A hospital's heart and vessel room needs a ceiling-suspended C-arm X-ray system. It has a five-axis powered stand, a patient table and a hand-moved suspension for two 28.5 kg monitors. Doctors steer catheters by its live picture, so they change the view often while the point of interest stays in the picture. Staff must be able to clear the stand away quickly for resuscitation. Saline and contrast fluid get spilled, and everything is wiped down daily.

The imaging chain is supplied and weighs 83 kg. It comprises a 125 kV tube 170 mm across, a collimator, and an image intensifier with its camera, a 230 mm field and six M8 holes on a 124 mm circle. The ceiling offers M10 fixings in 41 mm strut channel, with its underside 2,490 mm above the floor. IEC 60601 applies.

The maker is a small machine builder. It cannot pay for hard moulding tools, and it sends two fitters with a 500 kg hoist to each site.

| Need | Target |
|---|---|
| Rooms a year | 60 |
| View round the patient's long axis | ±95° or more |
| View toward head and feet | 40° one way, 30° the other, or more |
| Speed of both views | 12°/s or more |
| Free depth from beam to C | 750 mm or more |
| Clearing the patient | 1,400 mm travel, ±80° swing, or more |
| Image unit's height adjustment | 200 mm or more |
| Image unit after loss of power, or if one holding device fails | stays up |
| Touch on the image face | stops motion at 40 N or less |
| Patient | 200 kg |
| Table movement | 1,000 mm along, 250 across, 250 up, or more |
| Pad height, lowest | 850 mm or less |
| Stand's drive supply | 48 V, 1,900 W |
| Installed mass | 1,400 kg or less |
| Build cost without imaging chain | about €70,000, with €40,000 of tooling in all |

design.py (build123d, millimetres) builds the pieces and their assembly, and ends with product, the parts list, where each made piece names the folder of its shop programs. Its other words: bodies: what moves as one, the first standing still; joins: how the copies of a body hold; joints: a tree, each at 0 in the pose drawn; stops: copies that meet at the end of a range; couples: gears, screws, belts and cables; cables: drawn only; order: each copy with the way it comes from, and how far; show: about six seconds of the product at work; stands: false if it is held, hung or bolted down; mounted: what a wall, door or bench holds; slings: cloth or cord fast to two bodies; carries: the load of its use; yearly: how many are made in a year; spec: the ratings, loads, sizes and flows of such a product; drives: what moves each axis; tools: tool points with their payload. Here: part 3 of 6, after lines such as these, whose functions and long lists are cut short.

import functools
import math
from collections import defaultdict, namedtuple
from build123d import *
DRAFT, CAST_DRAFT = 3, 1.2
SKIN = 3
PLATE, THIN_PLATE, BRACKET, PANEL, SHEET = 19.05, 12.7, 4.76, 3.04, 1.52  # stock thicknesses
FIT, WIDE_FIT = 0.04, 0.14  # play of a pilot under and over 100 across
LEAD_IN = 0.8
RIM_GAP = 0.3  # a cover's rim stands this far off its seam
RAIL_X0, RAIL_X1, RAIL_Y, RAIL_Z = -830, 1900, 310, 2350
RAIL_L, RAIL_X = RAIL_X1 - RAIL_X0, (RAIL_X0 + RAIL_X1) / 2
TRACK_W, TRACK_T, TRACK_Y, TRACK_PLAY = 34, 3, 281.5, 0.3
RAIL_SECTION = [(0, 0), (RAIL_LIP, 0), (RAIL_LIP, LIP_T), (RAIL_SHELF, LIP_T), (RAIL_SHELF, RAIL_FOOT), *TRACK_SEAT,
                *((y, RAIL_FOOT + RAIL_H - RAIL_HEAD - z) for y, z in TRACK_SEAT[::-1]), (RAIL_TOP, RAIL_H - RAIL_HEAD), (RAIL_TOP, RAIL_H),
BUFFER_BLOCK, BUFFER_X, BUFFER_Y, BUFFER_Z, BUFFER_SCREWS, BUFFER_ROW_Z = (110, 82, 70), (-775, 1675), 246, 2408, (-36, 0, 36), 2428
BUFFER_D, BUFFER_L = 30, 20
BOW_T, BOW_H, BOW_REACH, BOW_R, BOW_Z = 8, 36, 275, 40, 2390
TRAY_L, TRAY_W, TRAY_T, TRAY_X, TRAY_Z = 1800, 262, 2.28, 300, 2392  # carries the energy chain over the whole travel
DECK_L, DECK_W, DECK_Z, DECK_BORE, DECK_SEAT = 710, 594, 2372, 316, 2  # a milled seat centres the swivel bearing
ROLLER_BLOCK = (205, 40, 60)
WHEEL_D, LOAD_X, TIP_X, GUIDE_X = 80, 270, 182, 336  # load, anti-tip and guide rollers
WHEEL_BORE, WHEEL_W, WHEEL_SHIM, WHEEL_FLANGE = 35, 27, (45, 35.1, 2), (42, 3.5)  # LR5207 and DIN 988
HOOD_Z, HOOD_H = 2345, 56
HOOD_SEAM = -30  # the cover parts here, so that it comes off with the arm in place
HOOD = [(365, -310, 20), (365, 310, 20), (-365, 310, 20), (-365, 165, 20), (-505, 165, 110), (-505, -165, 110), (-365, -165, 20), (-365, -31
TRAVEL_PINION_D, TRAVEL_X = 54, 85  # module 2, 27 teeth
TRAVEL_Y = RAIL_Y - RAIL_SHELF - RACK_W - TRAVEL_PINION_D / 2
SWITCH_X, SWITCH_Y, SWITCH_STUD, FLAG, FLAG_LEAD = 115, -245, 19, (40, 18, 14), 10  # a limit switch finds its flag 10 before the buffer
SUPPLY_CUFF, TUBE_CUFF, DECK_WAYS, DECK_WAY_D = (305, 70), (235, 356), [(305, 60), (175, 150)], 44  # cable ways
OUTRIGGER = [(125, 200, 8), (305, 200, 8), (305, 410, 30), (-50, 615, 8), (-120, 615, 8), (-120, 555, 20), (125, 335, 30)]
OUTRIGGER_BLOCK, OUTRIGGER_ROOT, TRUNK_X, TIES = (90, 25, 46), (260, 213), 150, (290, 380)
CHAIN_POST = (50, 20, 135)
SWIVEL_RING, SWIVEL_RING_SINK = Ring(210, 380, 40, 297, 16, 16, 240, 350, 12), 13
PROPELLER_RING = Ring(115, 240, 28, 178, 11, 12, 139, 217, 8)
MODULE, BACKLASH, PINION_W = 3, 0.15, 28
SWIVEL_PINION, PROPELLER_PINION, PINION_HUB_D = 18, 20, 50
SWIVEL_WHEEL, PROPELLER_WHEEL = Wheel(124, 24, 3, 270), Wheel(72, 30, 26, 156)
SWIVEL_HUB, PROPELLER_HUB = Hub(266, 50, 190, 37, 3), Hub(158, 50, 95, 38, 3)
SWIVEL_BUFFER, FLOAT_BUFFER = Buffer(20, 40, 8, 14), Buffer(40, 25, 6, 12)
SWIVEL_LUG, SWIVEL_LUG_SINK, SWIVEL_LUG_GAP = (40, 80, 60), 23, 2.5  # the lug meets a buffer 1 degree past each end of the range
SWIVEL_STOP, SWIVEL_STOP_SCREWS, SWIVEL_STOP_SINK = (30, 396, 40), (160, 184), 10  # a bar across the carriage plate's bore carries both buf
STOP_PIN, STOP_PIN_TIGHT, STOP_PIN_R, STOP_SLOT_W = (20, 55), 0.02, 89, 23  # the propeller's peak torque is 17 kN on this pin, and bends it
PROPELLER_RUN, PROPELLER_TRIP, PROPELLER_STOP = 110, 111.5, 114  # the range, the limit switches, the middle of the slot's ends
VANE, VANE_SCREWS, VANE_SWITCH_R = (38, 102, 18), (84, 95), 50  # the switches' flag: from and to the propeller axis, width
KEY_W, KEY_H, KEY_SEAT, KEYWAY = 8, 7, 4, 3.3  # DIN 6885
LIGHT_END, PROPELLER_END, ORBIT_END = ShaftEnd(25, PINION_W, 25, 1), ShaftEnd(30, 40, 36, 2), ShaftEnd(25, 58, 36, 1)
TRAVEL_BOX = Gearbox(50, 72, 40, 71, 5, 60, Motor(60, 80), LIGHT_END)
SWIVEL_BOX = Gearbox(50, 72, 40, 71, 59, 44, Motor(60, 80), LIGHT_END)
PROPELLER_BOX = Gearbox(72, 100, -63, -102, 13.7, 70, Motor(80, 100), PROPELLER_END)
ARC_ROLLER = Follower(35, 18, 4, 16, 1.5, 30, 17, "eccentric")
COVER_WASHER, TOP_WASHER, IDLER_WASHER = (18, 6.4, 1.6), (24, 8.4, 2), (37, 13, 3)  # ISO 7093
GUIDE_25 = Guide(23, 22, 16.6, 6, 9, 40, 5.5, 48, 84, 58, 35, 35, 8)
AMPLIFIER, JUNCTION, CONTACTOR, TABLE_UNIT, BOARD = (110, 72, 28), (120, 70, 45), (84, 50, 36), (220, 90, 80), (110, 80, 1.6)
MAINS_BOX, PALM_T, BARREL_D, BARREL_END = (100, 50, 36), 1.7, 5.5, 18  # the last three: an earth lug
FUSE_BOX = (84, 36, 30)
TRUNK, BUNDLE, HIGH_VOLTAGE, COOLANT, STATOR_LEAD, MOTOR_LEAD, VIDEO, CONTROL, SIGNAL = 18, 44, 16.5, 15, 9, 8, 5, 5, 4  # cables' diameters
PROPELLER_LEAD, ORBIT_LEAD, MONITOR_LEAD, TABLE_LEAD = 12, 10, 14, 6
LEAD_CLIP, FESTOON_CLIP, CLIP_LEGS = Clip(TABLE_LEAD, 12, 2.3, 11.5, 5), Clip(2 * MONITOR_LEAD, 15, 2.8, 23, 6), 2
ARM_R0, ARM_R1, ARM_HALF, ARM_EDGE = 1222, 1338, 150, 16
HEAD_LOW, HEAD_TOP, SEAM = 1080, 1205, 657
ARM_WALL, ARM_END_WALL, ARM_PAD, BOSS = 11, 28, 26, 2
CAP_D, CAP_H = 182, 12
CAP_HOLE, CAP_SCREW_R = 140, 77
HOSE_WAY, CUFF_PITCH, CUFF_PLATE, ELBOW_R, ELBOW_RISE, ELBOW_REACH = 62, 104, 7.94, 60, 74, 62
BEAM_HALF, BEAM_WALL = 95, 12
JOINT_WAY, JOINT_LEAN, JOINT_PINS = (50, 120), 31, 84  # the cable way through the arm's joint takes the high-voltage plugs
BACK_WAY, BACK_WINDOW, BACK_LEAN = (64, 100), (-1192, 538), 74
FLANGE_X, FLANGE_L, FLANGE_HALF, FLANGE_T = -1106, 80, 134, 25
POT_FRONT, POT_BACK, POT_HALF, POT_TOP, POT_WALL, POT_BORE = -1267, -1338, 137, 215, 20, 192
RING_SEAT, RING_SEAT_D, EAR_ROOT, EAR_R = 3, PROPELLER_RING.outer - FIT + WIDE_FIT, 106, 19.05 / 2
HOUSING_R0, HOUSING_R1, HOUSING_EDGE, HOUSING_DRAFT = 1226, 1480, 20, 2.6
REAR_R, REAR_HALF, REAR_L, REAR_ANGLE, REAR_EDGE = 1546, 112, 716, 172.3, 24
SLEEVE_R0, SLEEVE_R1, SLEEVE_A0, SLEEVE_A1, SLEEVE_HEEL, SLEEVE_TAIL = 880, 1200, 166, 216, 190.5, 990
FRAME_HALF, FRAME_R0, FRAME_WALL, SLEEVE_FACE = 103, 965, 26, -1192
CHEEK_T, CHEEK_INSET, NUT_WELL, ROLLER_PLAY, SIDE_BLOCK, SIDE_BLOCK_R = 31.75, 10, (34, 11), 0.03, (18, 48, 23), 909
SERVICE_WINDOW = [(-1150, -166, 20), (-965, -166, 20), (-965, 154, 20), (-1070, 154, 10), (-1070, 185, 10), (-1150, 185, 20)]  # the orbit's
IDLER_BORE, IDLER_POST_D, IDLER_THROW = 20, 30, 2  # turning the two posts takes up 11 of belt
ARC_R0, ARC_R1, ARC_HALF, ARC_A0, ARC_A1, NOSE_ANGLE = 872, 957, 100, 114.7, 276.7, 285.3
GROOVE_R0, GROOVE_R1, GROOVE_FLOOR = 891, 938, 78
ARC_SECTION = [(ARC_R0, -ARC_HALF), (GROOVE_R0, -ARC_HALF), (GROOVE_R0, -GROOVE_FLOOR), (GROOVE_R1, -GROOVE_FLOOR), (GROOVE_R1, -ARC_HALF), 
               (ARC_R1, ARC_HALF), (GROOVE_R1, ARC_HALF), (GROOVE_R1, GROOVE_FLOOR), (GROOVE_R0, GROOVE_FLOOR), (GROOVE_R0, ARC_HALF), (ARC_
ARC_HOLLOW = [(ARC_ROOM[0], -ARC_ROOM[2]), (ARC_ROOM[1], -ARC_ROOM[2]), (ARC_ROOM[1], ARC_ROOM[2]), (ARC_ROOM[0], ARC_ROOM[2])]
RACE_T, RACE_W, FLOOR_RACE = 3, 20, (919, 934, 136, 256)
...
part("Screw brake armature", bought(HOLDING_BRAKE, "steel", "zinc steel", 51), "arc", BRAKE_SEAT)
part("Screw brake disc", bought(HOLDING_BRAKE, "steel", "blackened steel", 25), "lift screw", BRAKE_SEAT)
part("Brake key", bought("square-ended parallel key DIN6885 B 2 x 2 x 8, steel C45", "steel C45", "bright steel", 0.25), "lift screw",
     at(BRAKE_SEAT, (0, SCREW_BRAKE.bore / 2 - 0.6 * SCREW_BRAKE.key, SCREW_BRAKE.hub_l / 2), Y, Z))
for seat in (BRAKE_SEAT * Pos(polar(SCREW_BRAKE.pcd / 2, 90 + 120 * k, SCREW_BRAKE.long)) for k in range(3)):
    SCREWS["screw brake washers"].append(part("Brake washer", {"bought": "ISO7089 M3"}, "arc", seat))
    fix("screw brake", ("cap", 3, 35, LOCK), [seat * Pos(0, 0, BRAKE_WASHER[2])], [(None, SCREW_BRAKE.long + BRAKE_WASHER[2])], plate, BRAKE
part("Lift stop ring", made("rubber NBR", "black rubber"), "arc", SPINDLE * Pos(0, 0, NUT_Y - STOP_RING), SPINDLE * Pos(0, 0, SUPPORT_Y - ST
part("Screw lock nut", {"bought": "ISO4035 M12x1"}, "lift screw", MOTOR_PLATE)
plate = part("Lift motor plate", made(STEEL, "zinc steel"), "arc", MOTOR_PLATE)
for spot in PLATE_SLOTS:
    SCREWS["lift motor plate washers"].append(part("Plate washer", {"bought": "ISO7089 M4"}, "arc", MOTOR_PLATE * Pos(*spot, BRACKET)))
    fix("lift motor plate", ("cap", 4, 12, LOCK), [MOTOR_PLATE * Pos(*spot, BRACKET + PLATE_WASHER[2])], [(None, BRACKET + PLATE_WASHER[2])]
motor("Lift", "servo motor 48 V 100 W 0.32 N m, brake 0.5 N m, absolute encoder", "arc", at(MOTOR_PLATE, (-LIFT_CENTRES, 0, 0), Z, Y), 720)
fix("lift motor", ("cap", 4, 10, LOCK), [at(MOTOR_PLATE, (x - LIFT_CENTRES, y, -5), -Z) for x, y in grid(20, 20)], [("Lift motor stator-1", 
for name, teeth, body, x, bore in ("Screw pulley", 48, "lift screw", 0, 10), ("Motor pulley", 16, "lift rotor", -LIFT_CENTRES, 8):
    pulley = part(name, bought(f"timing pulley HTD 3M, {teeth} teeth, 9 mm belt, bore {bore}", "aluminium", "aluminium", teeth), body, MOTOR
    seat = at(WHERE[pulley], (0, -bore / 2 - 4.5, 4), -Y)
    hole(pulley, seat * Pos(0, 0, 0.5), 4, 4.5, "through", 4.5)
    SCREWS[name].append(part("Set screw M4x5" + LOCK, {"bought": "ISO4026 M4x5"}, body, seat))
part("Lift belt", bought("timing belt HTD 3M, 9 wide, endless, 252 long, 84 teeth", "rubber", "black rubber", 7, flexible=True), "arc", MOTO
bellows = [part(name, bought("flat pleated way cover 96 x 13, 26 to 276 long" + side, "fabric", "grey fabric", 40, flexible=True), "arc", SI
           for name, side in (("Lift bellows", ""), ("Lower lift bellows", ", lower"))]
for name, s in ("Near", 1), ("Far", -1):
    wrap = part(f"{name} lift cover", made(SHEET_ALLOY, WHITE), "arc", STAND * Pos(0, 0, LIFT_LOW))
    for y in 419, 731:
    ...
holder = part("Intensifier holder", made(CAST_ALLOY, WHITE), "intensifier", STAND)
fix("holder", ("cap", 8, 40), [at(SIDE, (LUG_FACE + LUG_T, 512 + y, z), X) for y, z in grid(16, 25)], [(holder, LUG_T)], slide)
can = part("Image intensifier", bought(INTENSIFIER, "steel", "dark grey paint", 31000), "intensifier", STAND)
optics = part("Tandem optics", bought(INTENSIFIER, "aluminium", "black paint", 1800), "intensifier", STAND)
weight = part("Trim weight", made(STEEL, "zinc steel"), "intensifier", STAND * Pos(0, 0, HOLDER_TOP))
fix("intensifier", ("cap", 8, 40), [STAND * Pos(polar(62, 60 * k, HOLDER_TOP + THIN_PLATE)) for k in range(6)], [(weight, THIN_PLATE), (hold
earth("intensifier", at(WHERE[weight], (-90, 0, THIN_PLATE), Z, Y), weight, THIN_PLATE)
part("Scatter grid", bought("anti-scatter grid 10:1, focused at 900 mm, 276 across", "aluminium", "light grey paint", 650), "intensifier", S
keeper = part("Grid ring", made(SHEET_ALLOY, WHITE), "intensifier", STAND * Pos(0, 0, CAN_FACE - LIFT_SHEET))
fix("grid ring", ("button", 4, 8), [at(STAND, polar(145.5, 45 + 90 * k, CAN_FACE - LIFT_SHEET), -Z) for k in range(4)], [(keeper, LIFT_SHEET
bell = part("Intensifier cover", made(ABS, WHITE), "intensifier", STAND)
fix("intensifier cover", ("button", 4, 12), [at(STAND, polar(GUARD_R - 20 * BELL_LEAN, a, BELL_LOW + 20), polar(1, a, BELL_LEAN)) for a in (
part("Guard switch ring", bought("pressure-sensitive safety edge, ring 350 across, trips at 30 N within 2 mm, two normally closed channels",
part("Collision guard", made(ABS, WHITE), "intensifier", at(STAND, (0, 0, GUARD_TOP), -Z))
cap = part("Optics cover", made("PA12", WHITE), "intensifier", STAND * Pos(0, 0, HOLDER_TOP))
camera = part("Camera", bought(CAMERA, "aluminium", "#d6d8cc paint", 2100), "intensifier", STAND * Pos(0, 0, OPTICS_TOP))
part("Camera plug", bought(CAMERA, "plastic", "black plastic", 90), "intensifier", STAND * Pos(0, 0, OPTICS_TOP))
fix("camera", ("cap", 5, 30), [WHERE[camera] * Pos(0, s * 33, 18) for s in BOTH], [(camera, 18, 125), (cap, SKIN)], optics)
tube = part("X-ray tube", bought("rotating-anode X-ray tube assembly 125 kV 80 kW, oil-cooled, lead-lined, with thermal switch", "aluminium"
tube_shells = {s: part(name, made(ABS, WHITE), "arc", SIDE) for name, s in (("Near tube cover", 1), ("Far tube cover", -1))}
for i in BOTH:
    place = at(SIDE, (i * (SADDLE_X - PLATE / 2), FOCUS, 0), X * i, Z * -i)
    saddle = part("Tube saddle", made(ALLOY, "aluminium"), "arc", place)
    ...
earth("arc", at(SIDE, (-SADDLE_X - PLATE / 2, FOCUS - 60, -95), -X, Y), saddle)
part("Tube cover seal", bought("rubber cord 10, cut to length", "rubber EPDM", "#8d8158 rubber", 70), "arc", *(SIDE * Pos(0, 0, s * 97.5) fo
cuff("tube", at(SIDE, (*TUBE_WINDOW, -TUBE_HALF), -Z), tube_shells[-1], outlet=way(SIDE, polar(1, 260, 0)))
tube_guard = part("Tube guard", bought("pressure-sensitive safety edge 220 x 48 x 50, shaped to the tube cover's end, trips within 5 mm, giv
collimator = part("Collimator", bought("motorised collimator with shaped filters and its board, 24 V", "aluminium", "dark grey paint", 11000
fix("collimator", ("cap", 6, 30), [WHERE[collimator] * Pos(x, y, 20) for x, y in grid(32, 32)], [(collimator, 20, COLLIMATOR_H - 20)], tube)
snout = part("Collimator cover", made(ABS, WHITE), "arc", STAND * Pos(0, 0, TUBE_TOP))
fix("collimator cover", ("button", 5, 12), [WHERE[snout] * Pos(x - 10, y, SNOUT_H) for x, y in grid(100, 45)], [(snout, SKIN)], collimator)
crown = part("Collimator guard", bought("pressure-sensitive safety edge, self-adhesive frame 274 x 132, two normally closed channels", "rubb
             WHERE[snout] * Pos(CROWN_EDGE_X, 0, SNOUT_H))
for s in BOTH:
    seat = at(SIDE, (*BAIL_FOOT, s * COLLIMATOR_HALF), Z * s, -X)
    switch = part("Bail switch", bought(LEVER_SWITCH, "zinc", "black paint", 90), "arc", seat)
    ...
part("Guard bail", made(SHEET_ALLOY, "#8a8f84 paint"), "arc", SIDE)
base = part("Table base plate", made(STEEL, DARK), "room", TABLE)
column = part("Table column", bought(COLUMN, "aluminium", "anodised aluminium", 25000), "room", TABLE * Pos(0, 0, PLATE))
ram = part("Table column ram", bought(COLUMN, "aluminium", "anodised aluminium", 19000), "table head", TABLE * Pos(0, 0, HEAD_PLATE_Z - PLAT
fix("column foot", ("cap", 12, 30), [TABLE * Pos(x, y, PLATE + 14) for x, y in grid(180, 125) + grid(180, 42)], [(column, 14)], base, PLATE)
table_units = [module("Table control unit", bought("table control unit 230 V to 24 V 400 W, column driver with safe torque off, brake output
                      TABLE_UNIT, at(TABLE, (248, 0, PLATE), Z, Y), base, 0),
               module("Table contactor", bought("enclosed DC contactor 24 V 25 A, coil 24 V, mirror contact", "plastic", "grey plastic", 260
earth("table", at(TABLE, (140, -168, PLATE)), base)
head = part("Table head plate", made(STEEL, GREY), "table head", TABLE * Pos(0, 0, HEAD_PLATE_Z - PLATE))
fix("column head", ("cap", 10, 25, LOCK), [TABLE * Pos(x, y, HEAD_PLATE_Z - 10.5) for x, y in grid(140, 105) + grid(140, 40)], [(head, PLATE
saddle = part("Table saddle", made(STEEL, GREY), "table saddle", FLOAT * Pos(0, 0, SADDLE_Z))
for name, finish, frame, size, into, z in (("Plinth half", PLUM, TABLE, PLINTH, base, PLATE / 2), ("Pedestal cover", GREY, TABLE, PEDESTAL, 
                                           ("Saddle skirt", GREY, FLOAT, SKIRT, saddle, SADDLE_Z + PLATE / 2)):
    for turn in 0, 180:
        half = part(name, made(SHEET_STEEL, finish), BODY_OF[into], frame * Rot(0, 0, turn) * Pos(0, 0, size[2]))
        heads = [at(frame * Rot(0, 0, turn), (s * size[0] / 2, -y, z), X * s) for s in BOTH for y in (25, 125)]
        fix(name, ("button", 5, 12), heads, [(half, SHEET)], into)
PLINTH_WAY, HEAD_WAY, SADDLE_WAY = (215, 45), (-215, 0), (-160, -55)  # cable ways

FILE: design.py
grommet = part("Plinth grommet", bought("rubber grommet for a 20 mm hole, 20 x 15, 1.5 mm panel", "rubber", "black rubber", 2, flexible=True), "room",
               at(TABLE, (PLINTH_WAY[0], PLINTH[1] / 2, PLINTH_WAY[1]), Y))
hole("Plinth half-2", WHERE[grommet], GROMMET[0], SHEET)
hole(head, TABLE * Pos(*HEAD_WAY, HEAD_PLATE_Z), 22, PLATE)
hole(saddle, FLOAT * Pos(*SADDLE_WAY, SADDLE_Z + PLATE), 22, PLATE)

# Table: floats, top and controls
bed = part("Table frame", made(EXTRUDED, GREY), "table top", FLOAT * Pos(0, 0, BED_Z))
for s in BOTH:
    guide("Cross", GUIDE_25, CROSS_L, at(FLOAT, (s * CROSS_X, 0, SADDLE_Z + GUIDE_SEAT), -Z, Y), saddle, PLATE - GUIDE_SEAT,
          [j * CROSS_BLOCKS - CROSS_AT for j in BOTH], (head, PLATE - GUIDE_SEAT - 9, 9, 16), (3.2, 510))
    middle = BED_X[0] + LONG_L / 2 + 5
    guide("Long", GUIDE_25, LONG_L, at(FLOAT, (middle, s * LONG_Y, BED_Z + GUIDE_SEAT), -Z), bed, BED_FLOOR - GUIDE_SEAT,
          [x - middle for x in LONG_BLOCKS], (saddle, PLATE - GUIDE_SEAT - 9, 9, 16), (3.2, 510))
READER = bought("absolute magnetic linear encoder, read head 64 x 20 x 36, 24 V, SSI", "zinc", "black paint", 90)
readers = [module("Float encoder", READER, READ_HEAD, place, on, PLATE)
           for place, on in ((at(TABLE, (*CROSS_READER, HEAD_PLATE_Z), Z, Y), head), (FLOAT * Pos(*LONG_READER, SADDLE_Z + PLATE), saddle))]
for name, run, body, place in (("Cross scale", CROSS_FLOAT, "table saddle", at(FLOAT, (*CROSS_READER, SADDLE_Z), -Z, Y)),
                               ("Long scale", LONG_FLOAT, "table top", at(FLOAT, (LONG_READER[0] - LONG_FLOAT / 2, LONG_READER[1], BED_Z), -Z))):
    part(name, bought(f"coded magnetic scale tape 10 x 1.5, self-adhesive, {run + READ_HEAD[0]} long", "stainless steel", "stainless steel", round(run * 0.07)), body, place)
for label, on, frame, x, y, z in (("head", head, TABLE, -90, 0, HEAD_PLATE_Z), ("saddle", saddle, FLOAT, -90, -85, SADDLE_Z + PLATE)):
    earth(label, at(frame, (x, y, z), Z, -X), on, PLATE)
earth("frame", at(FLOAT, (480, -112, BED_Z), -Z, -X), bed, BED_FLOOR)
seat = at(FLOAT, (-600, BED_HALF, SIDE_RAIL_Z), Y)
part("Equipotential pin", bought("potential equalisation pin DIN 42801, stud M6", "brass", "nickel", 12, threads=[thread(True, 6, 1, 0, -10)]), "table top", seat)
tap(bed, seat, 6, 10, 12)
MAGNET = bought("permanent-magnet brake 50 x 40, sprung pole face, 500 N, released by 24 V 6 W", "steel", "zinc steel", 520)

for label, frame, xs, on in ("cross brake", TABLE * Pos(0, 0, HEAD_PLATE_Z), CROSS_BRAKES, head), ("long brake", FLOAT * Pos(0, 0, SADDLE_Z + PLATE), LONG_BRAKES, saddle):
    for x in xs:
        fix(label, ("cap", 8, 20, LOCK), [at(frame, (x, 0, 9 - PLATE), -Z)], [(on, PLATE - 9, 9)], part("Float brake", MAGNET, BODY_OF[on], frame * Pos(x, 0, 0)))
reach, grip = (MAGNET_D + FLOAT_STOP[0]) / 2 + FLOAT_BUFFER.long, FLOAT_STOP[2] - FLOAT_STOP_SINK
for spot, inward, on, wall in (*(((CROSS_BRAKES[-1], s * (CROSS_FLOAT / 2 + reach), SADDLE_Z), Y * -s, saddle, PLATE) for s in BOTH),
                               *(((x, 0, BED_Z + STRIP_T), X * -s, bed, BED_FLOOR) for x, s in zip((LONG_BRAKES[-1] + reach, LONG_BRAKES[0] - LONG_FLOAT - reach), BOTH))):
    stop = part("Float stop", made(ALLOY, "aluminium"), BODY_OF[on], at(FLOAT, spot, -Z, inward))
    stop_buffer("Float buffer", FLOAT_BUFFER, 30, at(WHERE[stop], (FLOAT_STOP[0] / 2, 0, FLOAT_STOP[2] / 2), X), stop)
    fix(stop, ("cap", 8, 30, LOCK), [WHERE[stop] * Pos(0, s * FLOAT_STOP_SCREW, grip) for s in BOTH], [(stop, grip, FLOAT_STOP_SINK)], on, wall)
part("Brake strip", made(STEEL, "zinc steel"), "table top", FLOAT * Pos(LONG_BRAKES[1] - LONG_FLOAT / 2, 0, BED_Z + STRIP_T / 2))
TROUGH_Z = BED_Z - TROUGH_H
FLOAT_CHAIN_Z = TROUGH_Z + SHEET + FLOAT_CHAIN_END[2] / 2
TOW_TOP = FLOAT_CHAIN_Z + 0.5 + FLOAT_CHAIN_END[2] / 2 + SHEET
trough = part("Chain trough", made(SHEET_STEEL, GREY), "table top", at(FLOAT, (TROUGH_X[0], 0, TROUGH_Z), X, Y))
fix("trough", ("button", 4, 10, LOCK), [at(FLOAT, (sum(TROUGH_X) / 2 + k * 275, TROUGH_Y[0] - 8.5, BED_Z - SHEET), -Z) for k in range(-3, 4)], [(trough, SHEET)], bed, BED_FLOOR)
tow_bracket = part("Tow bracket", made(SHEET_STEEL, "zinc steel"), "table saddle", at(FLOAT, (FLOAT_MOVING, 0, SADDLE_Z + PLATE), X, Y))
SMALL_END = bought("end bracket with strain relief and threaded inserts, of an energy chain 10 x 10 inside, radius 28, 720 long", "PA6", "black plastic", 9)
float_anchor = part("Float chain end", SMALL_END, "table top", FLOAT * Pos(FLOAT_FIXED + FLOAT_CHAIN_END[0] / 2, TROUGH_Y[0] + SHEET + FLOAT_CHAIN_END[1] / 2, FLOAT_CHAIN_Z + 0.5))
float_tow = part("Float chain end", SMALL_END, "table saddle", FLOAT * Pos(FLOAT_MOVING + FLOAT_CHAIN_END[0] / 2, FLOAT_CHAIN_Y + FLOAT_CHAIN_R, FLOAT_CHAIN_Z + 0.5))
for dx in -8, 8:
    fix("float anchor", ("button", 3, 6), [at(WHERE[float_anchor], (dx, -FLOAT_CHAIN_END[1] / 2 - SHEET, 0), -Y)], [(trough, SHEET)], float_anchor, (FLOAT_CHAIN_END[1] - TABLE_LEAD) / 2)
    fix("float tow", ("button", 3, 6), [WHERE[float_tow] * Pos(dx, 0, FLOAT_CHAIN_END[2] / 2 + SHEET)], [(tow_bracket, SHEET)], float_tow, (FLOAT_CHAIN_END[2] - TABLE_LEAD) / 2)
    fix("tow bracket", ("button", 4, 10, LOCK), [FLOAT * Pos(FLOAT_MOVING + FLOAT_CHAIN_END[0] / 2 + dx, TOW_Y[0] + 9, SADDLE_Z + PLATE + SHEET)], [(tow_bracket, SHEET)], saddle)
CONSOLE_CLIP = clip("Lead clip", LEAD_CLIP, at(FLOAT, (TROUGH_X[1] + 30, FLOAT_CHAIN_Y - FLOAT_CHAIN_R + LEAD_CLIP.reach, BED_Z), -Z, Y), bed, BED_FLOOR)
for x, s in zip(BED_X, (-1, 1)):
    end = part("Frame end plate", made(SHEET_ALLOY, GREY), "table top", at(FLOAT, (x, 0, BED_Z + BED_H / 2), X * s, Y))
    fix("frame ends", ("button", 5, 12), [WHERE[end] * Pos(i * (BED_HALF - 6), 0, LIFT_SHEET) for i in BOTH], [(end, LIFT_SHEET)], bed)
top = part("Tabletop", bought("radiolucent carbon sandwich tabletop 3400 x 476 x 28, rated 200 kg, with solid aluminium inserts at its eight screws", "carbon fibre", WHITE, 15000), "table top", FLOAT * Pos(0, 0, BED_Z + BED_H))
for seat in (WHERE[top] * Pos(x, s * 165, 15) for x in (-1370, -900, -100, 700) for s in BOTH):
    hole(top, seat * Pos(0, 0, TOP_T - 15), TOP_WASHER[0] + 3, TOP_T - 15, "flat")
    hole(top, seat, 10.5, 15)  # wide, for the long hole pattern
    SCREWS["tabletop washers"].append(part("Tabletop washer", bought("large or penny washer ISO7093 M8, 24 x 2, zinc steel", "mild steel", "zinc steel", 6.2), "table top", seat))
    fix("tabletop", ("cap", 8, 30, LOCK), [seat * Pos(0, 0, TOP_WASHER[2])], [(None, 15 + TOP_WASHER[2])], bed, 10)
part("Table pad", bought("foam mattress 3394 x 470 x 40 in a welded cover", "foam", "#52bfe3 plastic", 3500), "table top", WHERE[top] * Pos(0, 0, TOP_T))
part("Drape", bought("disposable non-woven table drape", "fabric", "#52bfe3 fabric", 120, prop=True), "table top", WHERE[top] * Pos(0, 0, TOP_T + PAD_T))
for s in BOTH:
    side_rail = part("Accessory rail", made("stainless steel 304", "stainless steel"), "table top", at(FLOAT, (SIDE_RAIL_X, s * (BED_HALF + SIDE_RAIL_GAP + SIDE_RAIL[1] / 2), SIDE_RAIL_Z), Z, X * s))
    for dx in -560, 0, 560:
        foot = at(FLOAT, (SIDE_RAIL_X + dx, s * BED_HALF, SIDE_RAIL_Z), Y * s)
        part("Rail spacer", bought("spacer sleeve 16 x 8.4 x 20", "steel", "zinc steel", 23), "table top", foot)
        fix("accessory rails", ("button", 8, 35), [foot * Pos(0, 0, SIDE_RAIL_GAP + 5)], [(side_rail, 5, 5), (None, SIDE_RAIL_GAP)], bed, 12)
CONSOLE_ROOT = FLOAT * Pos(CONSOLE_X, -BED_HALF - SIDE_RAIL_GAP - SIDE_RAIL[1], CONSOLE_Z)
CONSOLE = CONSOLE_ROOT * Rot(CONSOLE_TILT, 0, 0) * Pos(0, -22 - CONSOLE_W / 2, PANEL)
console_base = part("Console bracket", made(STEEL, GREY), "table top", at(CONSOLE_ROOT, (-CONSOLE_L / 2, 0, 0), X, Y))
fix("console bracket", ("button", 6, 12), [at(CONSOLE_ROOT, (x, -PANEL, SIDE_RAIL_Z - CONSOLE_Z), -Y) for x in (-300, 0, 300)], [(console_base, PANEL)], side_rail, SIDE_RAIL[1])
gland = part("Console gland", bought("cable gland M12x1.5 for cables of 3 to 6.5", "PA6", "grey plastic", 4, threads=[thread(True, GLAND_D, 1.5, 0, -GLAND_STUD)]), "table top", at(CONSOLE, (230, 0, -PANEL), -Z))
part("Gland nut", {"bought": "ISO4035 M12x1.5"}, "table top", at(WHERE[gland], (0, 0, -PANEL), -Z))
hole(console_base, WHERE[gland], GLAND_D + 0.5, PANEL)
console = part("Console cover", made(ABS, WHITE), "table top", CONSOLE)
for x in -330, 330:
    standoff("console", 6, 40, CONSOLE * Pos(x, 30, 0), console_base, console, SKIN, PANEL)
    part("Console nut", {"bought": "ISO4032 M6"}, "table top", at(CONSOLE, (x, 30, -PANEL), -Z))
handle_bridge = part("Handle bridge", made(STEEL, "zinc steel"), "table top", at(CONSOLE, (HANDLE[0], HANDLE[1] + HANDLE_BRIDGE[1] / 2, 0), -Y))
hole(handle_bridge, CONSOLE * Pos(*HANDLE, HANDLE_BRIDGE[2]), 22.5, PANEL)
for s in BOTH:
    hole(handle_bridge, at(CONSOLE, (HANDLE[0] + s * HANDLE_BRIDGE[0] / 2, HANDLE[1], LOOM_Z), X * s), 10, PANEL)
fix("handle bridge", ("button", 4, 10, LOCK), [at(CONSOLE * Pos(*HANDLE), (x, y, -PANEL), -Z) for x, y in grid(*HANDLE_SCREWS)], [(console_base, PANEL)], handle_bridge, PANEL)
CONTROLS = [("Float handle", "panning handle with brake release and enable switch, 22 mm", "#a79fa0 plastic", 22, [HANDLE]),
            ("Axis joystick", "miniature joystick, one axis, Hall, 12 mm", "#56666a plastic", 12, [(-95 + 62 * k, 30) for k in range(5)]),
            ("Console button", "panel push button 12 mm, 24 V", "#4a5552 plastic", 12, [(-290, 10), (-250, 10), (-290, -35), (-230, -35)]),
            ("Emergency stop button", "mushroom stop switch M22, 40 mm head, latching, 24 V, 2 NC", "red plastic", 22, [(290, -15)])]
for name, what, finish, d, spots in CONTROLS:
    for x, y in spots:
        place, grip = CONSOLE * Pos(x, y, CONSOLE_H), SKIN + PANEL * ((x, y) == HANDLE)
        hole(console, place, d + 0.5, SKIN)
        SCREWS["controls"].append(part(name, bought(what, "plastic", finish, 3 * d, threads=[thread(True, d, 1, -1, -30)]), "table top", place))
        SCREWS["control nuts"].append(part(f"Panel nut M{d}", bought(f"panel nut M{d}x1", "brass", "nickel", d // 4, threads=[thread(False, d, 1, 0, 4)]), "table top", at(place, (0, 0, -grip), -Z)))
part("Foot switch", bought("double foot switch, fluoroscopy and acquisition, 24 V", "aluminium", "#c4c6b4 paint", 1600), "room", Pos(2280, 900, 0) * Rot(0, 0, -30))

# Monitor suspension
bridge = [part("Monitor rail", made(EXTRUDED, GREY), "room", at(ROOM, (sum(BRIDGE_X) / 2, BRIDGE_Y + s * BRIDGE_HALF, BRIDGE_Z), Z, X * -s)) for s in BOTH]
for dx in -975, -325, 325, 975:
    mouth = at(WHERE[bridge[0]], (dx, 38, 44), -Z)  # the ceiling screws, ISO 4762 M10, are sunk clear of the trolley
    hole(bridge[0], mouth, M[10].sink, 10.5, "flat")
    hole(bridge[0], mouth, M[10].clear, 16)
for x, i in zip(BRIDGE_X, (-1, 1)):
    bar = part("Monitor rail end", made(STEEL, GREY), "room", at(ROOM, (x, BRIDGE_Y, BRIDGE_Z + 30), X * i, Y * i))
    for rail, s in zip(bridge, BOTH):
        fix(bar, ("cap", 6, 20), [at(ROOM, (x + i * BRACKET, BRIDGE_Y + s * (BRIDGE_HALF - u), BRIDGE_Z + 52), X * i) for u in (12, 38)], [(bar, BRACKET)], rail)
        seat = at(ROOM, (x, BRIDGE_Y + s * (TROLLEY_HALF - TROLLEY_T / 2), BRIDGE_Z + 26), X * -i)
        SCREWS["monitor buffers"].append(part("Trolley buffer", {**BUFFER, "bought": "rubber buffer 30 x 40, stud M8, 70 N/mm", "grams": 50}, "room", seat))
        SCREWS["monitor buffers nuts"].append(part("Buffer nut", {"bought": "ISO4032 M8"}, "room", at(seat, (0, 0, -BRACKET), -Z)))
        hole(bar, seat, M[8].clear, BRACKET)
mains = module("Mains box", bought("mains junction box 230 V with fuse 3.15 A, earth terminal and cord grips", "steel", "grey paint", 250), MAINS_BOX,
               at(ROOM, (MAINS_X, BRIDGE_Y + BRIDGE_HALF, BRIDGE_Z + 34), Y), bridge[0], 8)
earth("monitor rail", at(ROOM, (MAINS_X + 110, BRIDGE_Y + BRIDGE_HALF, BRIDGE_Z + 52), Y, -X), bridge[0])
RAIL_CLIP = clip("Festoon clip", FESTOON_CLIP, at(ROOM, (RAIL_CLIP_X, BRIDGE_Y + BRIDGE_HALF, BRIDGE_Z + 52), Y, Z), bridge[0])
c_track = part("Festoon track", bought("festoon C-track 20 x 16 x 1.5, slots 4.5 x 12, 2120 long", "steel", "zinc steel", 1430), "room", Pos(sum(BRIDGE_X) / 2, FESTOON_Y, BRIDGE_Z))
first, *middle, last = (at(WHERE[c_track], (spot.position.X, 0, -C_TRACK_WALL), -Z) for spot in GridLocations(C_TRACK_PITCH, 0, C_TRACK_SCREWS, 1))
fix("festoon track", ("button", 4, 10, LOCK), middle, [(c_track, C_TRACK_WALL)], bridge[0])
part("Festoon stop", bought("spacer sleeve 8 x 4.3 x 10", "steel", "zinc steel", 3), "room", first, last)
fix("festoon stops", ("cap", 4, 20, LOCK), [seat * Pos(0, 0, TRACK_STOP[2]) for seat in (first, last)], [(None, TRACK_STOP[2]), (c_track, C_TRACK_WALL)], bridge[0])
for k, (x, _) in enumerate(GLIDERS, 1):
    part("Cable glider", bought("festoon glider for C-track 20 x 16, with hanger and cable clamp 28, 10 kg", "PA6", "dark grey plastic", 20), f"glider {k}", Pos(x, FESTOON_Y, BRIDGE_Z))
trolley = part("Monitor trolley", made(STEEL, GREY), "trolley", at(TROLLEY, (-TROLLEY_L / 2, 0, TROLLEY_Z), X, Y))
TROLLEY_FLOOR = TROLLEY_Z + TROLLEY_T
ROLLER_SPACER = (28, 16.5, 10)
for x, s in grid(190, 1):
    seat = at(TROLLEY, (x, s * TROLLEY_HALF, BRIDGE_Z + 8 + ARC_ROLLER.d / 2), Y * s)
    follower("trolley rollers", "Trolley roller", ARC_ROLLER, 170, seat, "trolley", TROLLEY_T + ROLLER_SPACER[2])
    hole(trolley, seat, 16.5, TROLLEY_T)
    SCREWS["trolley rollers washers"].append(part("Roller spacer", bought("spacer sleeve 28 x 16.5 x 10", "steel", "zinc steel", 31), "trolley", at(seat, (0, 0, -TROLLEY_T), -Z)))
PLUNGER_L = BRIDGE_HALF - 8 - TROLLEY_HALF + TROLLEY_T
for s in BOTH:
    seat = at(TROLLEY, (0, s * (TROLLEY_HALF - TROLLEY_T), BRIDGE_Z + 26), Y * -s)
    part("Drag plunger", bought("spring plunger M10 with acetal pin, 40 N", "steel", "blackened steel", 14, threads=[thread(True, 10, 1.5, 6, -25)]), "trolley", seat)
    part("Plunger nut", {"bought": "ISO4035 M10"}, "trolley", seat)
    tap(trolley, seat, 10, TROLLEY_T, TROLLEY_T)
BUSH_D, BUSH_FLANGE, BUSH_L, COLLAR_D, COLLAR_H, WASHER_T = 84, (170, 12), 60, 96, 30, 3
bush = part("Column bush", made(IRON, "#c9ccc0 paint"), "trolley", at(TROLLEY, (0, 0, TROLLEY_Z), -Z))
fix("column bush", ("cap", 8, 20, LOCK), [TROLLEY * Pos(x, y, TROLLEY_FLOOR) for x, y in grid(48, 48)], [(trolley, TROLLEY_T)], bush, BUSH_FLANGE[1])
part("Friction washer", made("acetal (POM)", "white plastic"), "trolley", TROLLEY * Pos(0, 0, TROLLEY_FLOOR))
COLLAR_Z = TROLLEY_FLOOR + WASHER_T
COLLAR_MID = COLLAR_Z + COLLAR_H / 2
COLLAR_PIN, COLLAR_PIN_ANGLE, CATCH_Z = (10, 6, 90), 135, COLLAR_Z + COLLAR_H + 9.5
COLUMN_TOP = CATCH_Z + 18
COLUMN_L = COLUMN_TOP - SHELF_Z - 4
collar = part("Column collar", made(STEEL, "zinc steel"), "monitors", CRADLE * Pos(0, 0, COLLAR_Z))
pole = part("Monitor column", made(STEEL, GREY), "monitors", CRADLE * Pos(0, 0, SHELF_Z + 4))
part("Column plug", bought("tube plug 60 x 4", "HDPE", "black plastic", 12), "monitors", CRADLE * Pos(0, 0, COLUMN_TOP))
foot = part("Column foot", made(STEEL, GREY), "monitors", CRADLE * Pos(0, 0, SHELF_Z))
across = at(CRADLE, (0, 0, COLLAR_MID), polar(1, COLLAR_PIN_ANGLE, 0))
part("Collar pin", bought("spring pin ISO 8752 10 x 90", "spring steel", "blackened steel", 35), "monitors", across * Pos(0, 0, -COLLAR_PIN[2] / 2))
for copy, d in (collar, COLLAR_D), (pole, COLUMN_D):
    hole(copy, across * Pos(0, 0, d / 2), COLLAR_PIN[0], d)
# Should the pin fail, the head and the lock nut of a bolt through the column come to rest on the collar.
across = at(CRADLE, (0, 0, CATCH_Z), polar(1, COLLAR_PIN_ANGLE + 90, 0))
hole(pole, across * Pos(0, 0, COLUMN_D / 2), M[10].clear, COLUMN_D)
catch_nut = part("Column lock nut", {"bought": "ISO7040 M10"}, "monitors", at(across, (0, 0, -COLUMN_D / 2), -Z))
fix("column catch", ("cap", 10, 80), [across * Pos(0, 0, COLUMN_D / 2)], [], catch_nut, ready=True)
fix("column keeper", ("cap", 4, 6, LOCK), [at(CRADLE, (0, COLUMN_D / 2, TROLLEY_Z - BUSH_L - M[4].cap / 2 - 0.3), Y)], [], pole, COLUMN_WALL)
ON_COLUMN = [clip("Festoon clip", FESTOON_CLIP, at(CRADLE * Rot(0, 0, COLUMN_CLIP_ANGLE), (COLUMN_D / 2, 0, z), X, Y), pole, COLUMN_WALL) for z in COLUMN_CLIPS]
MONITOR_SWING, SWING_STOP_R, STRIKER, SWING_BLOCK = 60, 120, (138, 20, 15.88), (60, 25, 36)  # a swing at 1 rad/s ends in rubber, with 170 N m at most
striker = part("Collar lug", made(STEEL, "zinc steel"), "monitors", CRADLE * Pos(0, 0, COLLAR_MID - STRIKER[2] / 2))
for s in BOTH:
    holder = part("Swing stop block", made(ALLOY, "aluminium"), "trolley",
                  TROLLEY * Rot(0, 0, s * MONITOR_SWING) * Pos(SWING_STOP_R, s * (BUFFER_L + (STRIKER[1] + SWING_BLOCK[1]) / 2), TROLLEY_FLOOR) * Rot(0, 0, 90 - 90 * s))
    fix("swing stops", ("cap", 8, 45, LOCK), [WHERE[holder] * Pos(x, 0, SWING_BLOCK[2]) for x in (-20, 20)], [(holder, SWING_BLOCK[2])], trolley, TROLLEY_T)
    seat = at(WHERE[holder], (0, -SWING_BLOCK[1] / 2, COLLAR_MID - TROLLEY_FLOOR), -Y)
    SCREWS["swing buffers"].append(part("Rail buffer", BUFFER, "trolley", seat))
    tap(holder, seat, 8, 14)
shelf = part("Monitor shelf", made(STEEL, WHITE), "monitors", at(CRADLE, (-SHELF_L / 2, 0, SHELF_Z), X, Y))
fix("shelf", ("cap", 10, 16, LOCK), [at(CRADLE, (x, y, SHELF_Z - BRACKET), -Z) for x, y in grid(40, 70)], [(shelf, BRACKET)], foot, THIN_PLATE)
earth("shelf", at(CRADLE, (0, 62, SHELF_Z + THIN_PLATE), Z, Y), foot)
MONITOR = "monochrome CRT monitor 21 inch, 230 V 120 W"
for x in MONITOR_X:
    place = CRADLE * Pos(x, -SHELF_W / 2, SHELF_Z)
    case = part("Monitor case", bought(MONITOR, "plastic", "#b9b58c plastic", 25000), "monitors", place)
    part("Monitor bezel", bought(MONITOR, "plastic", "#343c42 plastic", 1500), "monitors", place)
    part("Monitor screen", bought(MONITOR, "glass", "#3c5354 paint", 2000), "monitors", place)
    fix("monitors", ("cap", 6, 20), [at(place, (dx, 170 + dy, -BRACKET), -Z) for dx, dy in grid(110, 110)], [(shelf, BRACKET)], case)
DISPLAY = "position and dose display, 24 V 15 W, with pole saddle"
place = CRADLE * Pos(0, 0, DISPLAY_Z)
display = part("Display case", bought(DISPLAY, "steel", GREY, 4500), "monitors", place)
part("Display screen", bought(DISPLAY, "glass", "#2e3a38 paint", 600), "monitors", place)
for z in -60, 60:
    fix("display", ("cap", 8, 12, LOCK), [at(place, (0, DISPLAY_GRIP - COLUMN_D / 2, z), Y)], [(pole, DISPLAY_GRIP, COLUMN_D - DISPLAY_GRIP)], display)
intercom = part("Intercom", bought("intercom speaker and microphone, 24 V", "plastic", "white plastic", 250), "monitors", CRADLE * Pos(0, -170, SHELF_Z))
fix("intercom", ("cap", 4, 16), [at(WHERE[intercom], (s * 25, 0, -BRACKET), -Z) for s in BOTH], [(shelf, BRACKET)], intercom)


# ---------------------------------------------------------------- made pieces: rails and carriage


def turned(profile, name=None):
    """A round piece from its (radius, height) corners."""
    with BuildPart() as piece:
        with BuildSketch(Plane.XZ):
            Polygon(*profile, align=None)
        revolve(axis=Axis.Z)
        drilled(name)
    return piece.part


def ceiling_rail(name):
    with BuildPart() as rail:
        with BuildSketch(Plane.YZ):
            Polygon(*RAIL_SECTION, align=None)
        extrude(amount=RAIL_L / 2, both=True)
        drilled(name)
    return rail.part


def make_near_ceiling_rail():
    return ceiling_rail("Near ceiling rail")


def make_far_ceiling_rail():
    return ceiling_rail("Far ceiling rail")


def make_track_strip():
    with BuildPart() as track:
        Box(RAIL_L, TRACK_W, TRACK_T)
        drilled("Track strip")
    return track.part


def make_end_bow():
    tail = -BUFFER_BLOCK[0] / 2
    with BuildPart() as bow:
        extrude(strip([(tail, -BOW_Y), (BOW_REACH, -BOW_Y), (BOW_REACH, BOW_Y), (tail, BOW_Y)], BOW_T, BOW_R), BOW_H / 2, both=True)
        drilled("End bow")
    return bow.part


def make_buffer_block():
    with BuildPart() as holder:
        Box(*BUFFER_BLOCK, align=ON)
        drilled("Buffer block")
    return holder.part


def make_limit_flag():
    with BuildPart() as flag:
        Box(*FLAG, align=ON)
        drilled("Limit flag")
    return flag.part


Fold = namedtuple("Fold", "path thick radius")
TRAY_FOLD = Fold([(0, 62), (0, 0), (TRAY_W, 0), (TRAY_W, 15)], TRAY_T, 3)


def make_cable_tray():
    with BuildPart() as tray:
        extrude(strip(*TRAY_FOLD), TRAY_L, Z)
        drilled("Cable tray")
    return tray.part


DECK_PILOTS = [((TRAVEL_X, TRAVEL_Y), TRAVEL_BOX), ((-SWIVEL_CENTRES, 0), SWIVEL_BOX)]
DECK_SEAT_D = SWIVEL_RING.outer - FIT + WIDE_FIT


def make_carriage_plate():
    with BuildPart() as deck:
        with BuildSketch():
            RectangleRounded(DECK_L, DECK_W, 6)
            with Locations(*grid(LOAD_X, DECK_W / 2)):
                RectangleRounded(WHEEL_D + 6, DECK_W - 2 * BUFFER_Y - ROLLER_BLOCK[1], 3, mode=Mode.SUBTRACT)
            Circle(DECK_BORE / 2, mode=Mode.SUBTRACT)
            for spot, box in DECK_PILOTS:
                with Locations(spot):
                    Circle(box.pilot / 2, mode=Mode.SUBTRACT)
            with Locations(*DECK_WAYS):
                Circle(DECK_WAY_D / 2, mode=Mode.SUBTRACT)
        extrude(amount=PLATE)
        Cylinder(DECK_SEAT_D / 2, DECK_SEAT, align=ON, mode=Mode.SUBTRACT)
        drilled("Carriage plate")
    return deck.part


def roller_block(name):
    with BuildPart() as beam:
        Box(*ROLLER_BLOCK, align=ON)
        drilled(name)
    return beam.part


def make_roller_block():
    return roller_block("Roller block")


def make_roller_block_left():
    return roller_block("Roller block left")


WHEEL_BUSH = [(WHEEL_FLANGE[0] / 2 - 0.5, 0), (WHEEL_FLANGE[0] / 2, 0.5), (WHEEL_FLANGE[0] / 2, WHEEL_FLANGE[1]), ((WHEEL_BORE - FIT) / 2, WHEEL_FLANGE[1]),
              ((WHEEL_BORE - FIT) / 2, WHEEL_BUSH_L - 0.5), ((WHEEL_BORE - FIT) / 2 - 0.5, WHEEL_BUSH_L)]


def make_wheel_bush():
    return turned([(0, 0), *WHEEL_BUSH, (0, WHEEL_BUSH_L)], "Wheel bush")


hood_form = functools.partial(pan, HOOD, HOOD_H, 12)
HOOD_HOLE, HOOD_NOTCH, HOOD_NOTCH_H = SWIVEL_HUB.d + 14, (120, 310), 30


def carriage_cover(name, side):
    """One half of the cover; it is drawn upside down, so that the far half lies toward -y."""
    with BuildPart() as hood:
        add(hood_form())
        add(hood_form(wall=SKIN, foot=1), mode=Mode.SUBTRACT)
        Cylinder(HOOD_HOLE / 2, 3 * HOOD_H, mode=Mode.SUBTRACT)
        add(block(HOOD_NOTCH, (-RAIL_Y - 15, 15 - RAIL_Y), (-1, HOOD_NOTCH_H)), mode=Mode.SUBTRACT)
        split(bisect_by=Plane((0, -HOOD_SEAM - side * RIM_GAP, 0), z_dir=Y * -side))
        drilled(name)
    return hood.part


def make_near_carriage_cover():
    return carriage_cover("Near carriage cover", -1)


def make_far_carriage_cover():
    return carriage_cover("Far carriage cover", 1)


def cuff_outline():
    """The oval flange of a hose cuff."""
    return outline([(0, -47, 42), (96, 0, 22), (0, 47, 42), (-96, 0, 22)])


def make_cuff_plate():
    with BuildPart() as plate:
        with BuildSketch():
            add(cuff_outline())
            Circle(HOSE_WAY / 2 + 4, mode=Mode.SUBTRACT)  # the cables touch only the plastic cuff
        extrude(amount=CUFF_PLATE)
        drilled("Cuff plate")
    return plate.part


def make_cable_outrigger():
    with BuildPart() as arm:
        with BuildSketch():
            add(outline(OUTRIGGER))
            with Locations(TUBE_CUFF):
                Circle(HOSE_WAY / 2 + 4, mode=Mode.SUBTRACT)
            with Locations(*((TRUNK_X + s * (TRUNK / 2 + 4), y) for s in BOTH for y in TIES)):
                RectangleRounded(8, 10, 2, mode=Mode.SUBTRACT)
        extrude(amount=CUFF_PLATE)
        drilled("Cable outrigger")
    return arm.part


def make_outrigger_block():
    with BuildPart() as spacer:
        Box(*OUTRIGGER_BLOCK, align=ON)
        drilled("Outrigger block")
    return spacer.part


def make_chain_post():
    with BuildPart() as post:
        Box(*CHAIN_POST, align=ON)
        drilled("Chain post")
    return post.part


# ---------------------------------------------------------------- made pieces: swivel, arm and propeller


def keyed_pinion(teeth, end):
    with BuildPart() as pinion:
        extrude(Pos(0, 0, end.long - PINION_W) * gear_face(teeth), PINION_W, Z)
        if end.long > PINION_W:
            Cylinder(PINION_HUB_D / 2, end.long - PINION_W, align=ON)
        with BuildSketch():
            Circle(end.d / 2)
            with PolarLocations(0, end.keys):
                Rectangle(end.d / 2 + KEYWAY, KEY_W, align=(Align.MIN, Align.CENTER))
        extrude(amount=end.long, mode=Mode.SUBTRACT)
        with Locations(Plane.XY, Plane((0, 0, end.long), z_dir=-Z)):
            Cone(end.d / 2 + LEAD_IN, end.d / 2 - LEAD_IN, 2 * LEAD_IN, align=ON, mode=Mode.SUBTRACT)
    return pinion.part


def make_pinion():
    return keyed_pinion(SWIVEL_PINION, LIGHT_END)


def make_propeller_pinion():
    return keyed_pinion(PROPELLER_PINION, PROPELLER_END)


def spur_wheel(name, wheel, ring):
    with BuildPart() as gear:
        extrude(gear_face(wheel.teeth), wheel.face, Z)
        Cylinder(wheel.land_d / 2, wheel.face + wheel.land, align=ON)
        Hole(ring.bore / 2)
        chamfer(gear.edges().group_by(Axis.Z)[-1] + [gear.edges().group_by(Axis.Z)[0].sort_by(SortBy.LENGTH)[-1]], LEAD_IN)
        drilled(name)
    return gear.part


def make_swivel_gear():
    return spur_wheel("Swivel gear", SWIVEL_WHEEL, SWIVEL_RING)


def make_propeller_gear():
    return spur_wheel("Propeller gear", PROPELLER_WHEEL, PROPELLER_RING)


def hub_profile(hub, ring):
    """The outside of a hub: a short spigot for its link, and a long pilot for bearing and gear."""
    r, top, c = (ring.bore - WIDE_FIT) / 2, hub.long + hub.pilot, LEAD_IN
    return [(r - c, -hub.spigot), (r, c - hub.spigot), (r, 0), (hub.d / 2 - c, 0), (hub.d / 2, c), (hub.d / 2, hub.long - c), (hub.d / 2 - c, hub.long), (r, hub.long), (r, top - c), (r - c, top)]


def hollow_hub(name, hub, ring):
    with BuildPart() as shaft:
        with BuildSketch(Plane.XZ):
            Polygon(*hub_profile(hub, ring), (hub.bore / 2, hub.long + hub.pilot), (hub.bore / 2, -hub.spigot), align=None)
        revolve(axis=Axis.Z)
        drilled(name)
    return shaft.part


def make_swivel_hub():
    return hollow_hub("Swivel hub", SWIVEL_HUB, SWIVEL_RING)


def make_propeller_shaft():
    return hollow_hub("Propeller shaft", PROPELLER_HUB, PROPELLER_RING)

def make_swivel_lug():
    with BuildPart() as lug:
        Box(*SWIVEL_LUG, align=ON)
        drilled("Swivel lug")
    return lug.part


def make_swivel_stop():
    with BuildPart() as bar:
        Box(*SWIVEL_STOP, align=ON)
        drilled("Swivel stop")
    return bar.part


ARM = [(ARM_HALF, HEAD_LOW, 24), (ARM_HALF, HEAD_TOP, 24), (*at_height(ARM_R1, HEAD_TOP), 70, ARM_R1), (*at_height(ARM_R1, SEAM - 70), 24),
       (*at_height(ARM_R0, SEAM - 70), 24, -ARM_R0), (*at_height(ARM_R0, HEAD_LOW), 20)]


def arm_form(wall, low):
    """The upper arm from the height low up, or the room in it: a bow with a level head that ends round about the swivel axis."""
    with BuildPart() as form:
        add(pan(ARM, ARM_HALF, ARM_EDGE, CAST_DRAFT, wall, both=True))
        split(bisect_by=Plane.YZ, keep=Keep.BOTTOM)
        revolve(form.faces().sort_by(Axis.X)[-1].split(Plane.XY), Axis.Y, 180)
        split(bisect_by=Plane((0, low, 0), z_dir=Y))
        if wall:
            add(rod(2 * ARM_HALF, (0, HEAD_TOP + BOSS - ARM_PAD, 0), (0, HEAD_TOP + 20, 0)), mode=Mode.SUBTRACT)
    return form.part


def cable_way(spot, lean, size, back, ahead):
    """The core of a slot through a spot, which leans from the vertical as the arm does."""
    plane = Plane((*spot, 0), polar(1, -lean, 0), polar(-1, 90 - lean, 0))
    return Solid.extrude(plane.offset(-back) * drafted(-size[0] / 2, size[0] / 2, size[1] / 2, 18), plane.z_dir * (back + ahead))


def arm_core():
    """The room in the upper arm, with the openings through which its core is held."""
    with BuildPart() as core:
        add(arm_form(ARM_WALL, SEAM + ARM_END_WALL))
        add(rod(CAP_HOLE, (0, HEAD_LOW - 60, 0), (0, HEAD_TOP + 60, 0)))
        add(cable_way((FLANGE_X, SEAM), JOINT_LEAN, JOINT_WAY, 60, 70))
        for x, y in ARM_WINDOWS:
            add(Solid.make_cone(HOSE_WAY / 2 + 1, HOSE_WAY / 2 - 1, 70, Plane((x, y, 25 - ARM_HALF), z_dir=-Z)))
    return core.part


def make_upper_arm():
    with BuildPart() as arm:
        add(arm_form(0, SEAM))
        add(rod(SWIVEL_HUB.d - 6, (0, HEAD_TOP - 8, 0), (0, HEAD_TOP + BOSS, 0)))
        add(rod(CAP_D, (0, HEAD_LOW + 8, 0), (0, HEAD_LOW - BOSS, 0)))
        add(arm_core(), mode=Mode.SUBTRACT)
        add(rod(SWIVEL_RING.bore, (0, HEAD_TOP + BOSS - SWIVEL_HUB.spigot - 1, 0), (0, HEAD_TOP + 20, 0)), mode=Mode.SUBTRACT)
        drilled("Upper arm")
    return arm.part


def make_swivel_cap():
    with BuildPart() as cap:
        revolve(half_section([(0, -CAP_H), (CAP_D / 2, -CAP_H, 10), (CAP_D / 2, 0), (CAP_D / 2 - SKIN, 0), (CAP_D / 2 - SKIN, SKIN - CAP_H, 7), (0, SKIN - CAP_H)]), Axis.Z)
        with PolarLocations(CAP_SCREW_R, 3):
            Cylinder(7, CAP_H - SKIN / 2, align=UNDER)
        drilled("Swivel cap")
    return cap.part


BEAM = [(-1333, 170, 16), (-1281, 170, 16, -1300), (-1018, 700, 16), (-1106, 700, 16, 700)]


def drafted(low, high, half, radius):
    """An oblong that narrows to both sides of the parting."""
    lean = half * math.tan(math.radians(CAST_DRAFT))
    return outline([(low, 0), (low + lean, -half, radius), (high - lean, -half, radius), (high, 0), (high - lean, half, radius), (low + lean, half, radius)])


POT_FACE = Plane.YZ.offset(POT_BACK) * drafted(-POT_HALF, POT_TOP, POT_HALF, 14)
FLANGE_FACE = Plane.XZ.offset(-SEAM) * drafted(FLANGE_X - FLANGE_L / 2, FLANGE_X + FLANGE_L / 2, FLANGE_HALF, 6)


def beam_form(wall, low, high):
    with BuildPart() as form:
        add(pan(BEAM, BEAM_HALF, 14, CAST_DRAFT, wall, both=True))
        add(block((-1400, -1000), (low, high), (-POT_HALF, POT_HALF)), mode=Mode.INTERSECT)
    return form.part


def lower_arm_form():
    with BuildPart() as form:
        add(roofed(roofed(beam_form(0, POT_TOP - POT_WALL / 2, SEAM), (0, SEAM - 3, 0), Y), (FLANGE_X + FLANGE_L / 2 + 3, 0, 0), X))
        add(roofed(Solid.extrude(POT_FACE, X * 100), (POT_FRONT + 2, 0, 0), X))
        add(roofed(Solid.extrude(FLANGE_FACE, Y * -40), (0, SEAM - FLANGE_T - 5, 0), -Y))
    return form.part


def lower_arm_core():
    with BuildPart() as core:
        with BuildSketch(Plane.YZ.offset(POT_FRONT - POT_WALL)):
            with Locations(((POT_TOP - POT_HALF) / 2, 0)):
                RectangleRounded(POT_TOP + POT_HALF - 2 * POT_WALL, 2 * (POT_HALF - POT_WALL), 30)
        extrude(amount=-100)
        add(rod(POT_BORE, (POT_FRONT - POT_WALL - 5, 0, 0), (POT_FRONT + 50, 0, 0)))
        add(beam_form(BEAM_WALL, POT_TOP - POT_WALL - 3, SEAM - FLANGE_T))
        add(cable_way((FLANGE_X, SEAM), JOINT_LEAN, JOINT_WAY, 70, 50))
        add(cable_way(BACK_WINDOW, BACK_LEAN, BACK_WAY, 0, 130))
    return core.part


def make_lower_arm():
    with BuildPart() as arm:
        add(lower_arm_form())
        add(lower_arm_core(), mode=Mode.SUBTRACT)
        add(rod(RING_SEAT_D, (POT_FRONT - RING_SEAT, 0, 0), (POT_FRONT + 5, 0, 0)), mode=Mode.SUBTRACT)
        with BuildSketch(Plane.YZ.offset(FLANGE_X)):  # seats for the screws' heads
            with Locations(*((SEAM - FLANGE_T - EAR_R, s * (EAR_ROOT + 20)) for s in BOTH)):
                SlotCenterToCenter(40, 2 * EAR_R, rotation=90)
        extrude(amount=FLANGE_L, both=True, mode=Mode.SUBTRACT)
        drilled("Lower arm")
    return arm.part


housing_form = functools.partial(pan, HOUSING, ARM_HALF, HOUSING_EDGE, HOUSING_DRAFT)
HOUSING_TOP, HOUSING_NOTCH = SEAM - 3, PROPELLER_HUB.d + 8


def housing_shell(name, side):
    with BuildPart() as shell:
        add(housing_form())
        add(housing_form(wall=SKIN, foot=1), mode=Mode.SUBTRACT)
        split(bisect_by=Plane((0, HOUSING_TOP, 0), z_dir=-Y))
        split(bisect_by=Plane.XY.offset(RIM_GAP))
        add(rod(HOUSING_NOTCH, (-HOUSING_R0 - 20, 0, 0), (20 - HOUSING_R0, 0, 0)), mode=Mode.SUBTRACT)
        if side < 0:
            mirror(about=Plane.XY, mode=Mode.REPLACE)
        drilled(name)
    return shell.part


def make_near_housing_shell():
    return housing_shell("Near housing shell", 1)


def make_far_housing_shell():
    return housing_shell("Far housing shell", -1)


REAR_BASE, REAR_RIM = 1425, HOUSING_R1 + 0.5


def rear_form(wall=0.0):
    """A drafted oblong under a crown that is a sphere about the isocentre."""
    with BuildPart() as form:
        with Locations((0, 0, REAR_BASE)):
            add(pan(oblong(REAR_L, 2 * REAR_HALF, 44), 200, 2 * SKIN, wall=wall))
        Sphere(REAR_R - wall, rotation=(90, 0, 0), mode=Mode.INTERSECT)
        fillet(form.faces().filter_by(GeomType.SPHERE).edges(), REAR_EDGE - wall)
    return form.part


def make_rear_panel():
    with BuildPart() as panel:
        add(rear_form())
        add(rear_form(SKIN), mode=Mode.SUBTRACT)
        Cylinder(REAR_RIM, 4 * REAR_HALF, rotation=(90, 0, 0), mode=Mode.SUBTRACT)
        drilled("Rear panel")
    return panel.part


def chassis_plate(name, corners):
    with BuildPart() as plate:
        extrude(outline(corners), BRACKET, Z)
        drilled(name)
    return plate.part


def make_relay_chassis():
    return chassis_plate("Relay chassis", CHASSIS)


def make_amplifier_chassis():
    (x, y), half, edge = ARM_FUSES, FUSE_BOX[0] / 2 + 5, CHASSIS[2][1]
    tab = [(x + half, edge, 5), (x + half, y + FUSE_BOX[1] / 2, 5), (x - half, y + FUSE_BOX[1] / 2, 5), (x - half, edge, 5)]
    return chassis_plate("Amplifier chassis", CHASSIS[:3] + tab + CHASSIS[3:])


def make_brake_relay_board():
    with BuildPart() as board:
        with BuildSketch():
            Rectangle(*BOARD[:2])
        extrude(amount=BOARD[2])
        drilled("Brake relay board")
    return board.part


def make_propeller_flag():
    with BuildPart() as flag:
        with BuildSketch():
            with Locations((VANE[0], 0)):
                RectangleRounded(VANE[1] - VANE[0], VANE[2], 2, align=(Align.MIN, Align.CENTER))
        extrude(amount=PANEL)
        drilled("Propeller flag")
    return flag.part


def make_propeller_motor_plate():
    with BuildPart() as lid:
        with BuildSketch():
            with Locations(((POT_TOP - POT_HALF) / 2, 0)):
                RectangleRounded(POT_TOP + POT_HALF - 6, 2 * POT_HALF, 14)
            with Locations((PROPELLER_CENTRES, 0)):
                Circle(PROPELLER_BOX.pilot / 2, mode=Mode.SUBTRACT)
            track = Edge.make_three_point_arc(*(polar(STOP_PIN_R, 180 + k * PROPELLER_STOP) for k in (-1, 0, 1)))
            SlotArc(track, STOP_SLOT_W, mode=Mode.SUBTRACT)
        extrude(amount=THIN_PLATE)
        drilled("Propeller motor plate")
    return lid.part


# ---------------------------------------------------------------- made pieces: sleeve and arc

SLEEVE_FRAME = [(*polar(FRAME_R0, SLEEVE_A0), 6), *SLEEVE[1:4], (*polar(SLEEVE_TAIL + 3, SLEEVE_A1 - 0.6), 6), (*polar(FRAME_R0, SLEEVE_A1 - 0.6), 6, -FRAME_R0),
                (*polar(FRAME_R0, 208), 30, -1260), (-1033, -214, 40), (*polar(1169, 189), 12, -1169), (*polar(1169, 167.7), 12), (*polar(FRAME_R0, 168.2), 8)]
sleeve_frame_form = functools.partial(pan, SLEEVE_FRAME, FRAME_HALF + STOCK, 2, CAST_DRAFT, both=True)


def make_sleeve_frame():
    with BuildPart() as frame:
        add(sleeve_frame_form())
        add(block((SLEEVE_FACE, 0), (-SLEEVE_R1, SLEEVE_R1), (-FRAME_HALF, FRAME_HALF)), mode=Mode.INTERSECT)
        add(rod(PROPELLER_RING.bore, (SLEEVE_FACE - 1, 0, 0), (SLEEVE_FACE + PROPELLER_HUB.spigot + 1, 0, 0)), mode=Mode.SUBTRACT)
        drilled("Sleeve frame")
    return frame.part


def sleeve_cheek(name, side):
    with BuildPart() as cheek:
        with BuildSketch():
            add(outline(SLEEVE, CHEEK_INSET))
            if side > 0:
                add(outline(SERVICE_WINDOW), mode=Mode.SUBTRACT)
            else:
                with Locations(SLEEVE_INLET, SLEEVE_WINDOW):
                    Circle(HOSE_WAY / 2, mode=Mode.SUBTRACT)
        extrude(amount=CHEEK_T)
        drilled(name)
    return cheek.part


def make_near_sleeve_cheek():
    return sleeve_cheek("Near sleeve cheek", 1)


def make_far_sleeve_cheek():
    return sleeve_cheek("Far sleeve cheek", -1)


sleeve_cover_form = functools.partial(pan, SLEEVE, CHEEK_T + SKIN - 1, 8)


def sleeve_cover(name, side):
    with BuildPart() as cover:
        add(sleeve_cover_form())
        add(sleeve_cover_form(wall=SKIN, foot=1), mode=Mode.SUBTRACT)
        if side < 0:
            mirror(about=Plane.XY, mode=Mode.REPLACE)
        drilled(name)
    return cover.part


def make_near_sleeve_cover():
    return sleeve_cover("Near sleeve cover", 1)


def make_far_sleeve_cover():
    return sleeve_cover("Far sleeve cover", -1)


def make_side_roller_block():
    with BuildPart() as holder:
        Box(*SIDE_BLOCK, align=ON)
        drilled("Side roller block")
    return holder.part


IDLER_POST = [(IDLER_POST_D / 2 - 0.5, 0), (IDLER_POST_D / 2, 0.5), (IDLER_POST_D / 2, IDLER_POST_L - 2), (IDLER_POST_D / 2 - 2, IDLER_POST_L), ((IDLER_BORE - FIT) / 2, IDLER_POST_L),
              ((IDLER_BORE - FIT) / 2, IDLER_POST_L + IDLER_W - 1.5), ((IDLER_BORE - FIT) / 2 - 0.5, IDLER_POST_L + IDLER_W - 1)]


def bushing(d, bore, length, name=None):
    with BuildPart() as bush:
        Cylinder(d / 2, length, align=ON)
        chamfer(bush.edges().filter_by(GeomType.CIRCLE), 0.5)
        Hole(bore / 2)
        drilled(name)
    return bush.part


def make_idler_post():
    return turned([(0, 0), *IDLER_POST, (0, IDLER_POST[-1][1])], "Idler post")


def bowed(face, a0, a1):
    """A section drawn in (radius, width), swept round the isocentre."""
    with BuildPart() as bow:
        revolve((Plane.XZ * face).rotate(Axis.Z, a0), Axis.Z, a1 - a0)
    return bow.part


def make_c_arc():
    with BuildSketch() as section:
        Polygon(*ARC_SECTION, align=None)
        Polygon(*ARC_HOLLOW, align=None, mode=Mode.SUBTRACT)
    with BuildPart() as arc:
        add(bowed(section.sketch, ARC_A0, ARC_A1))
        drilled("C-arc")
    return arc.part


RACE_R, RACE_ANGLES = (GROOVE_R0 + RACE_T / 2, GROOVE_R1 - RACE_T / 2), (ARC_A0 + 0.2, ARC_A1 - 0.2)


def race(radius):
    with BuildSketch() as section:
        with Locations((radius, 0)):
            Rectangle(RACE_T, RACE_W)
    return bowed(section.sketch, *RACE_ANGLES)


def make_inner_race():
    return race(RACE_R[0])


def make_outer_race():
    return race(RACE_R[1])


def make_floor_race():
    with BuildPart() as track:
        extrude(sector(*FLOOR_RACE), SHEET, Z)
    return track.part


def make_orbit_stop():
    with BuildPart() as stop:
        Box(*ORBIT_STOP, align=ON)
        drilled("Orbit stop")
    return stop.part


def make_groove_shield():
    with BuildPart() as shield:
        Box(*SHIELD, align=ON)
        drilled("Groove shield")
    return shield.part
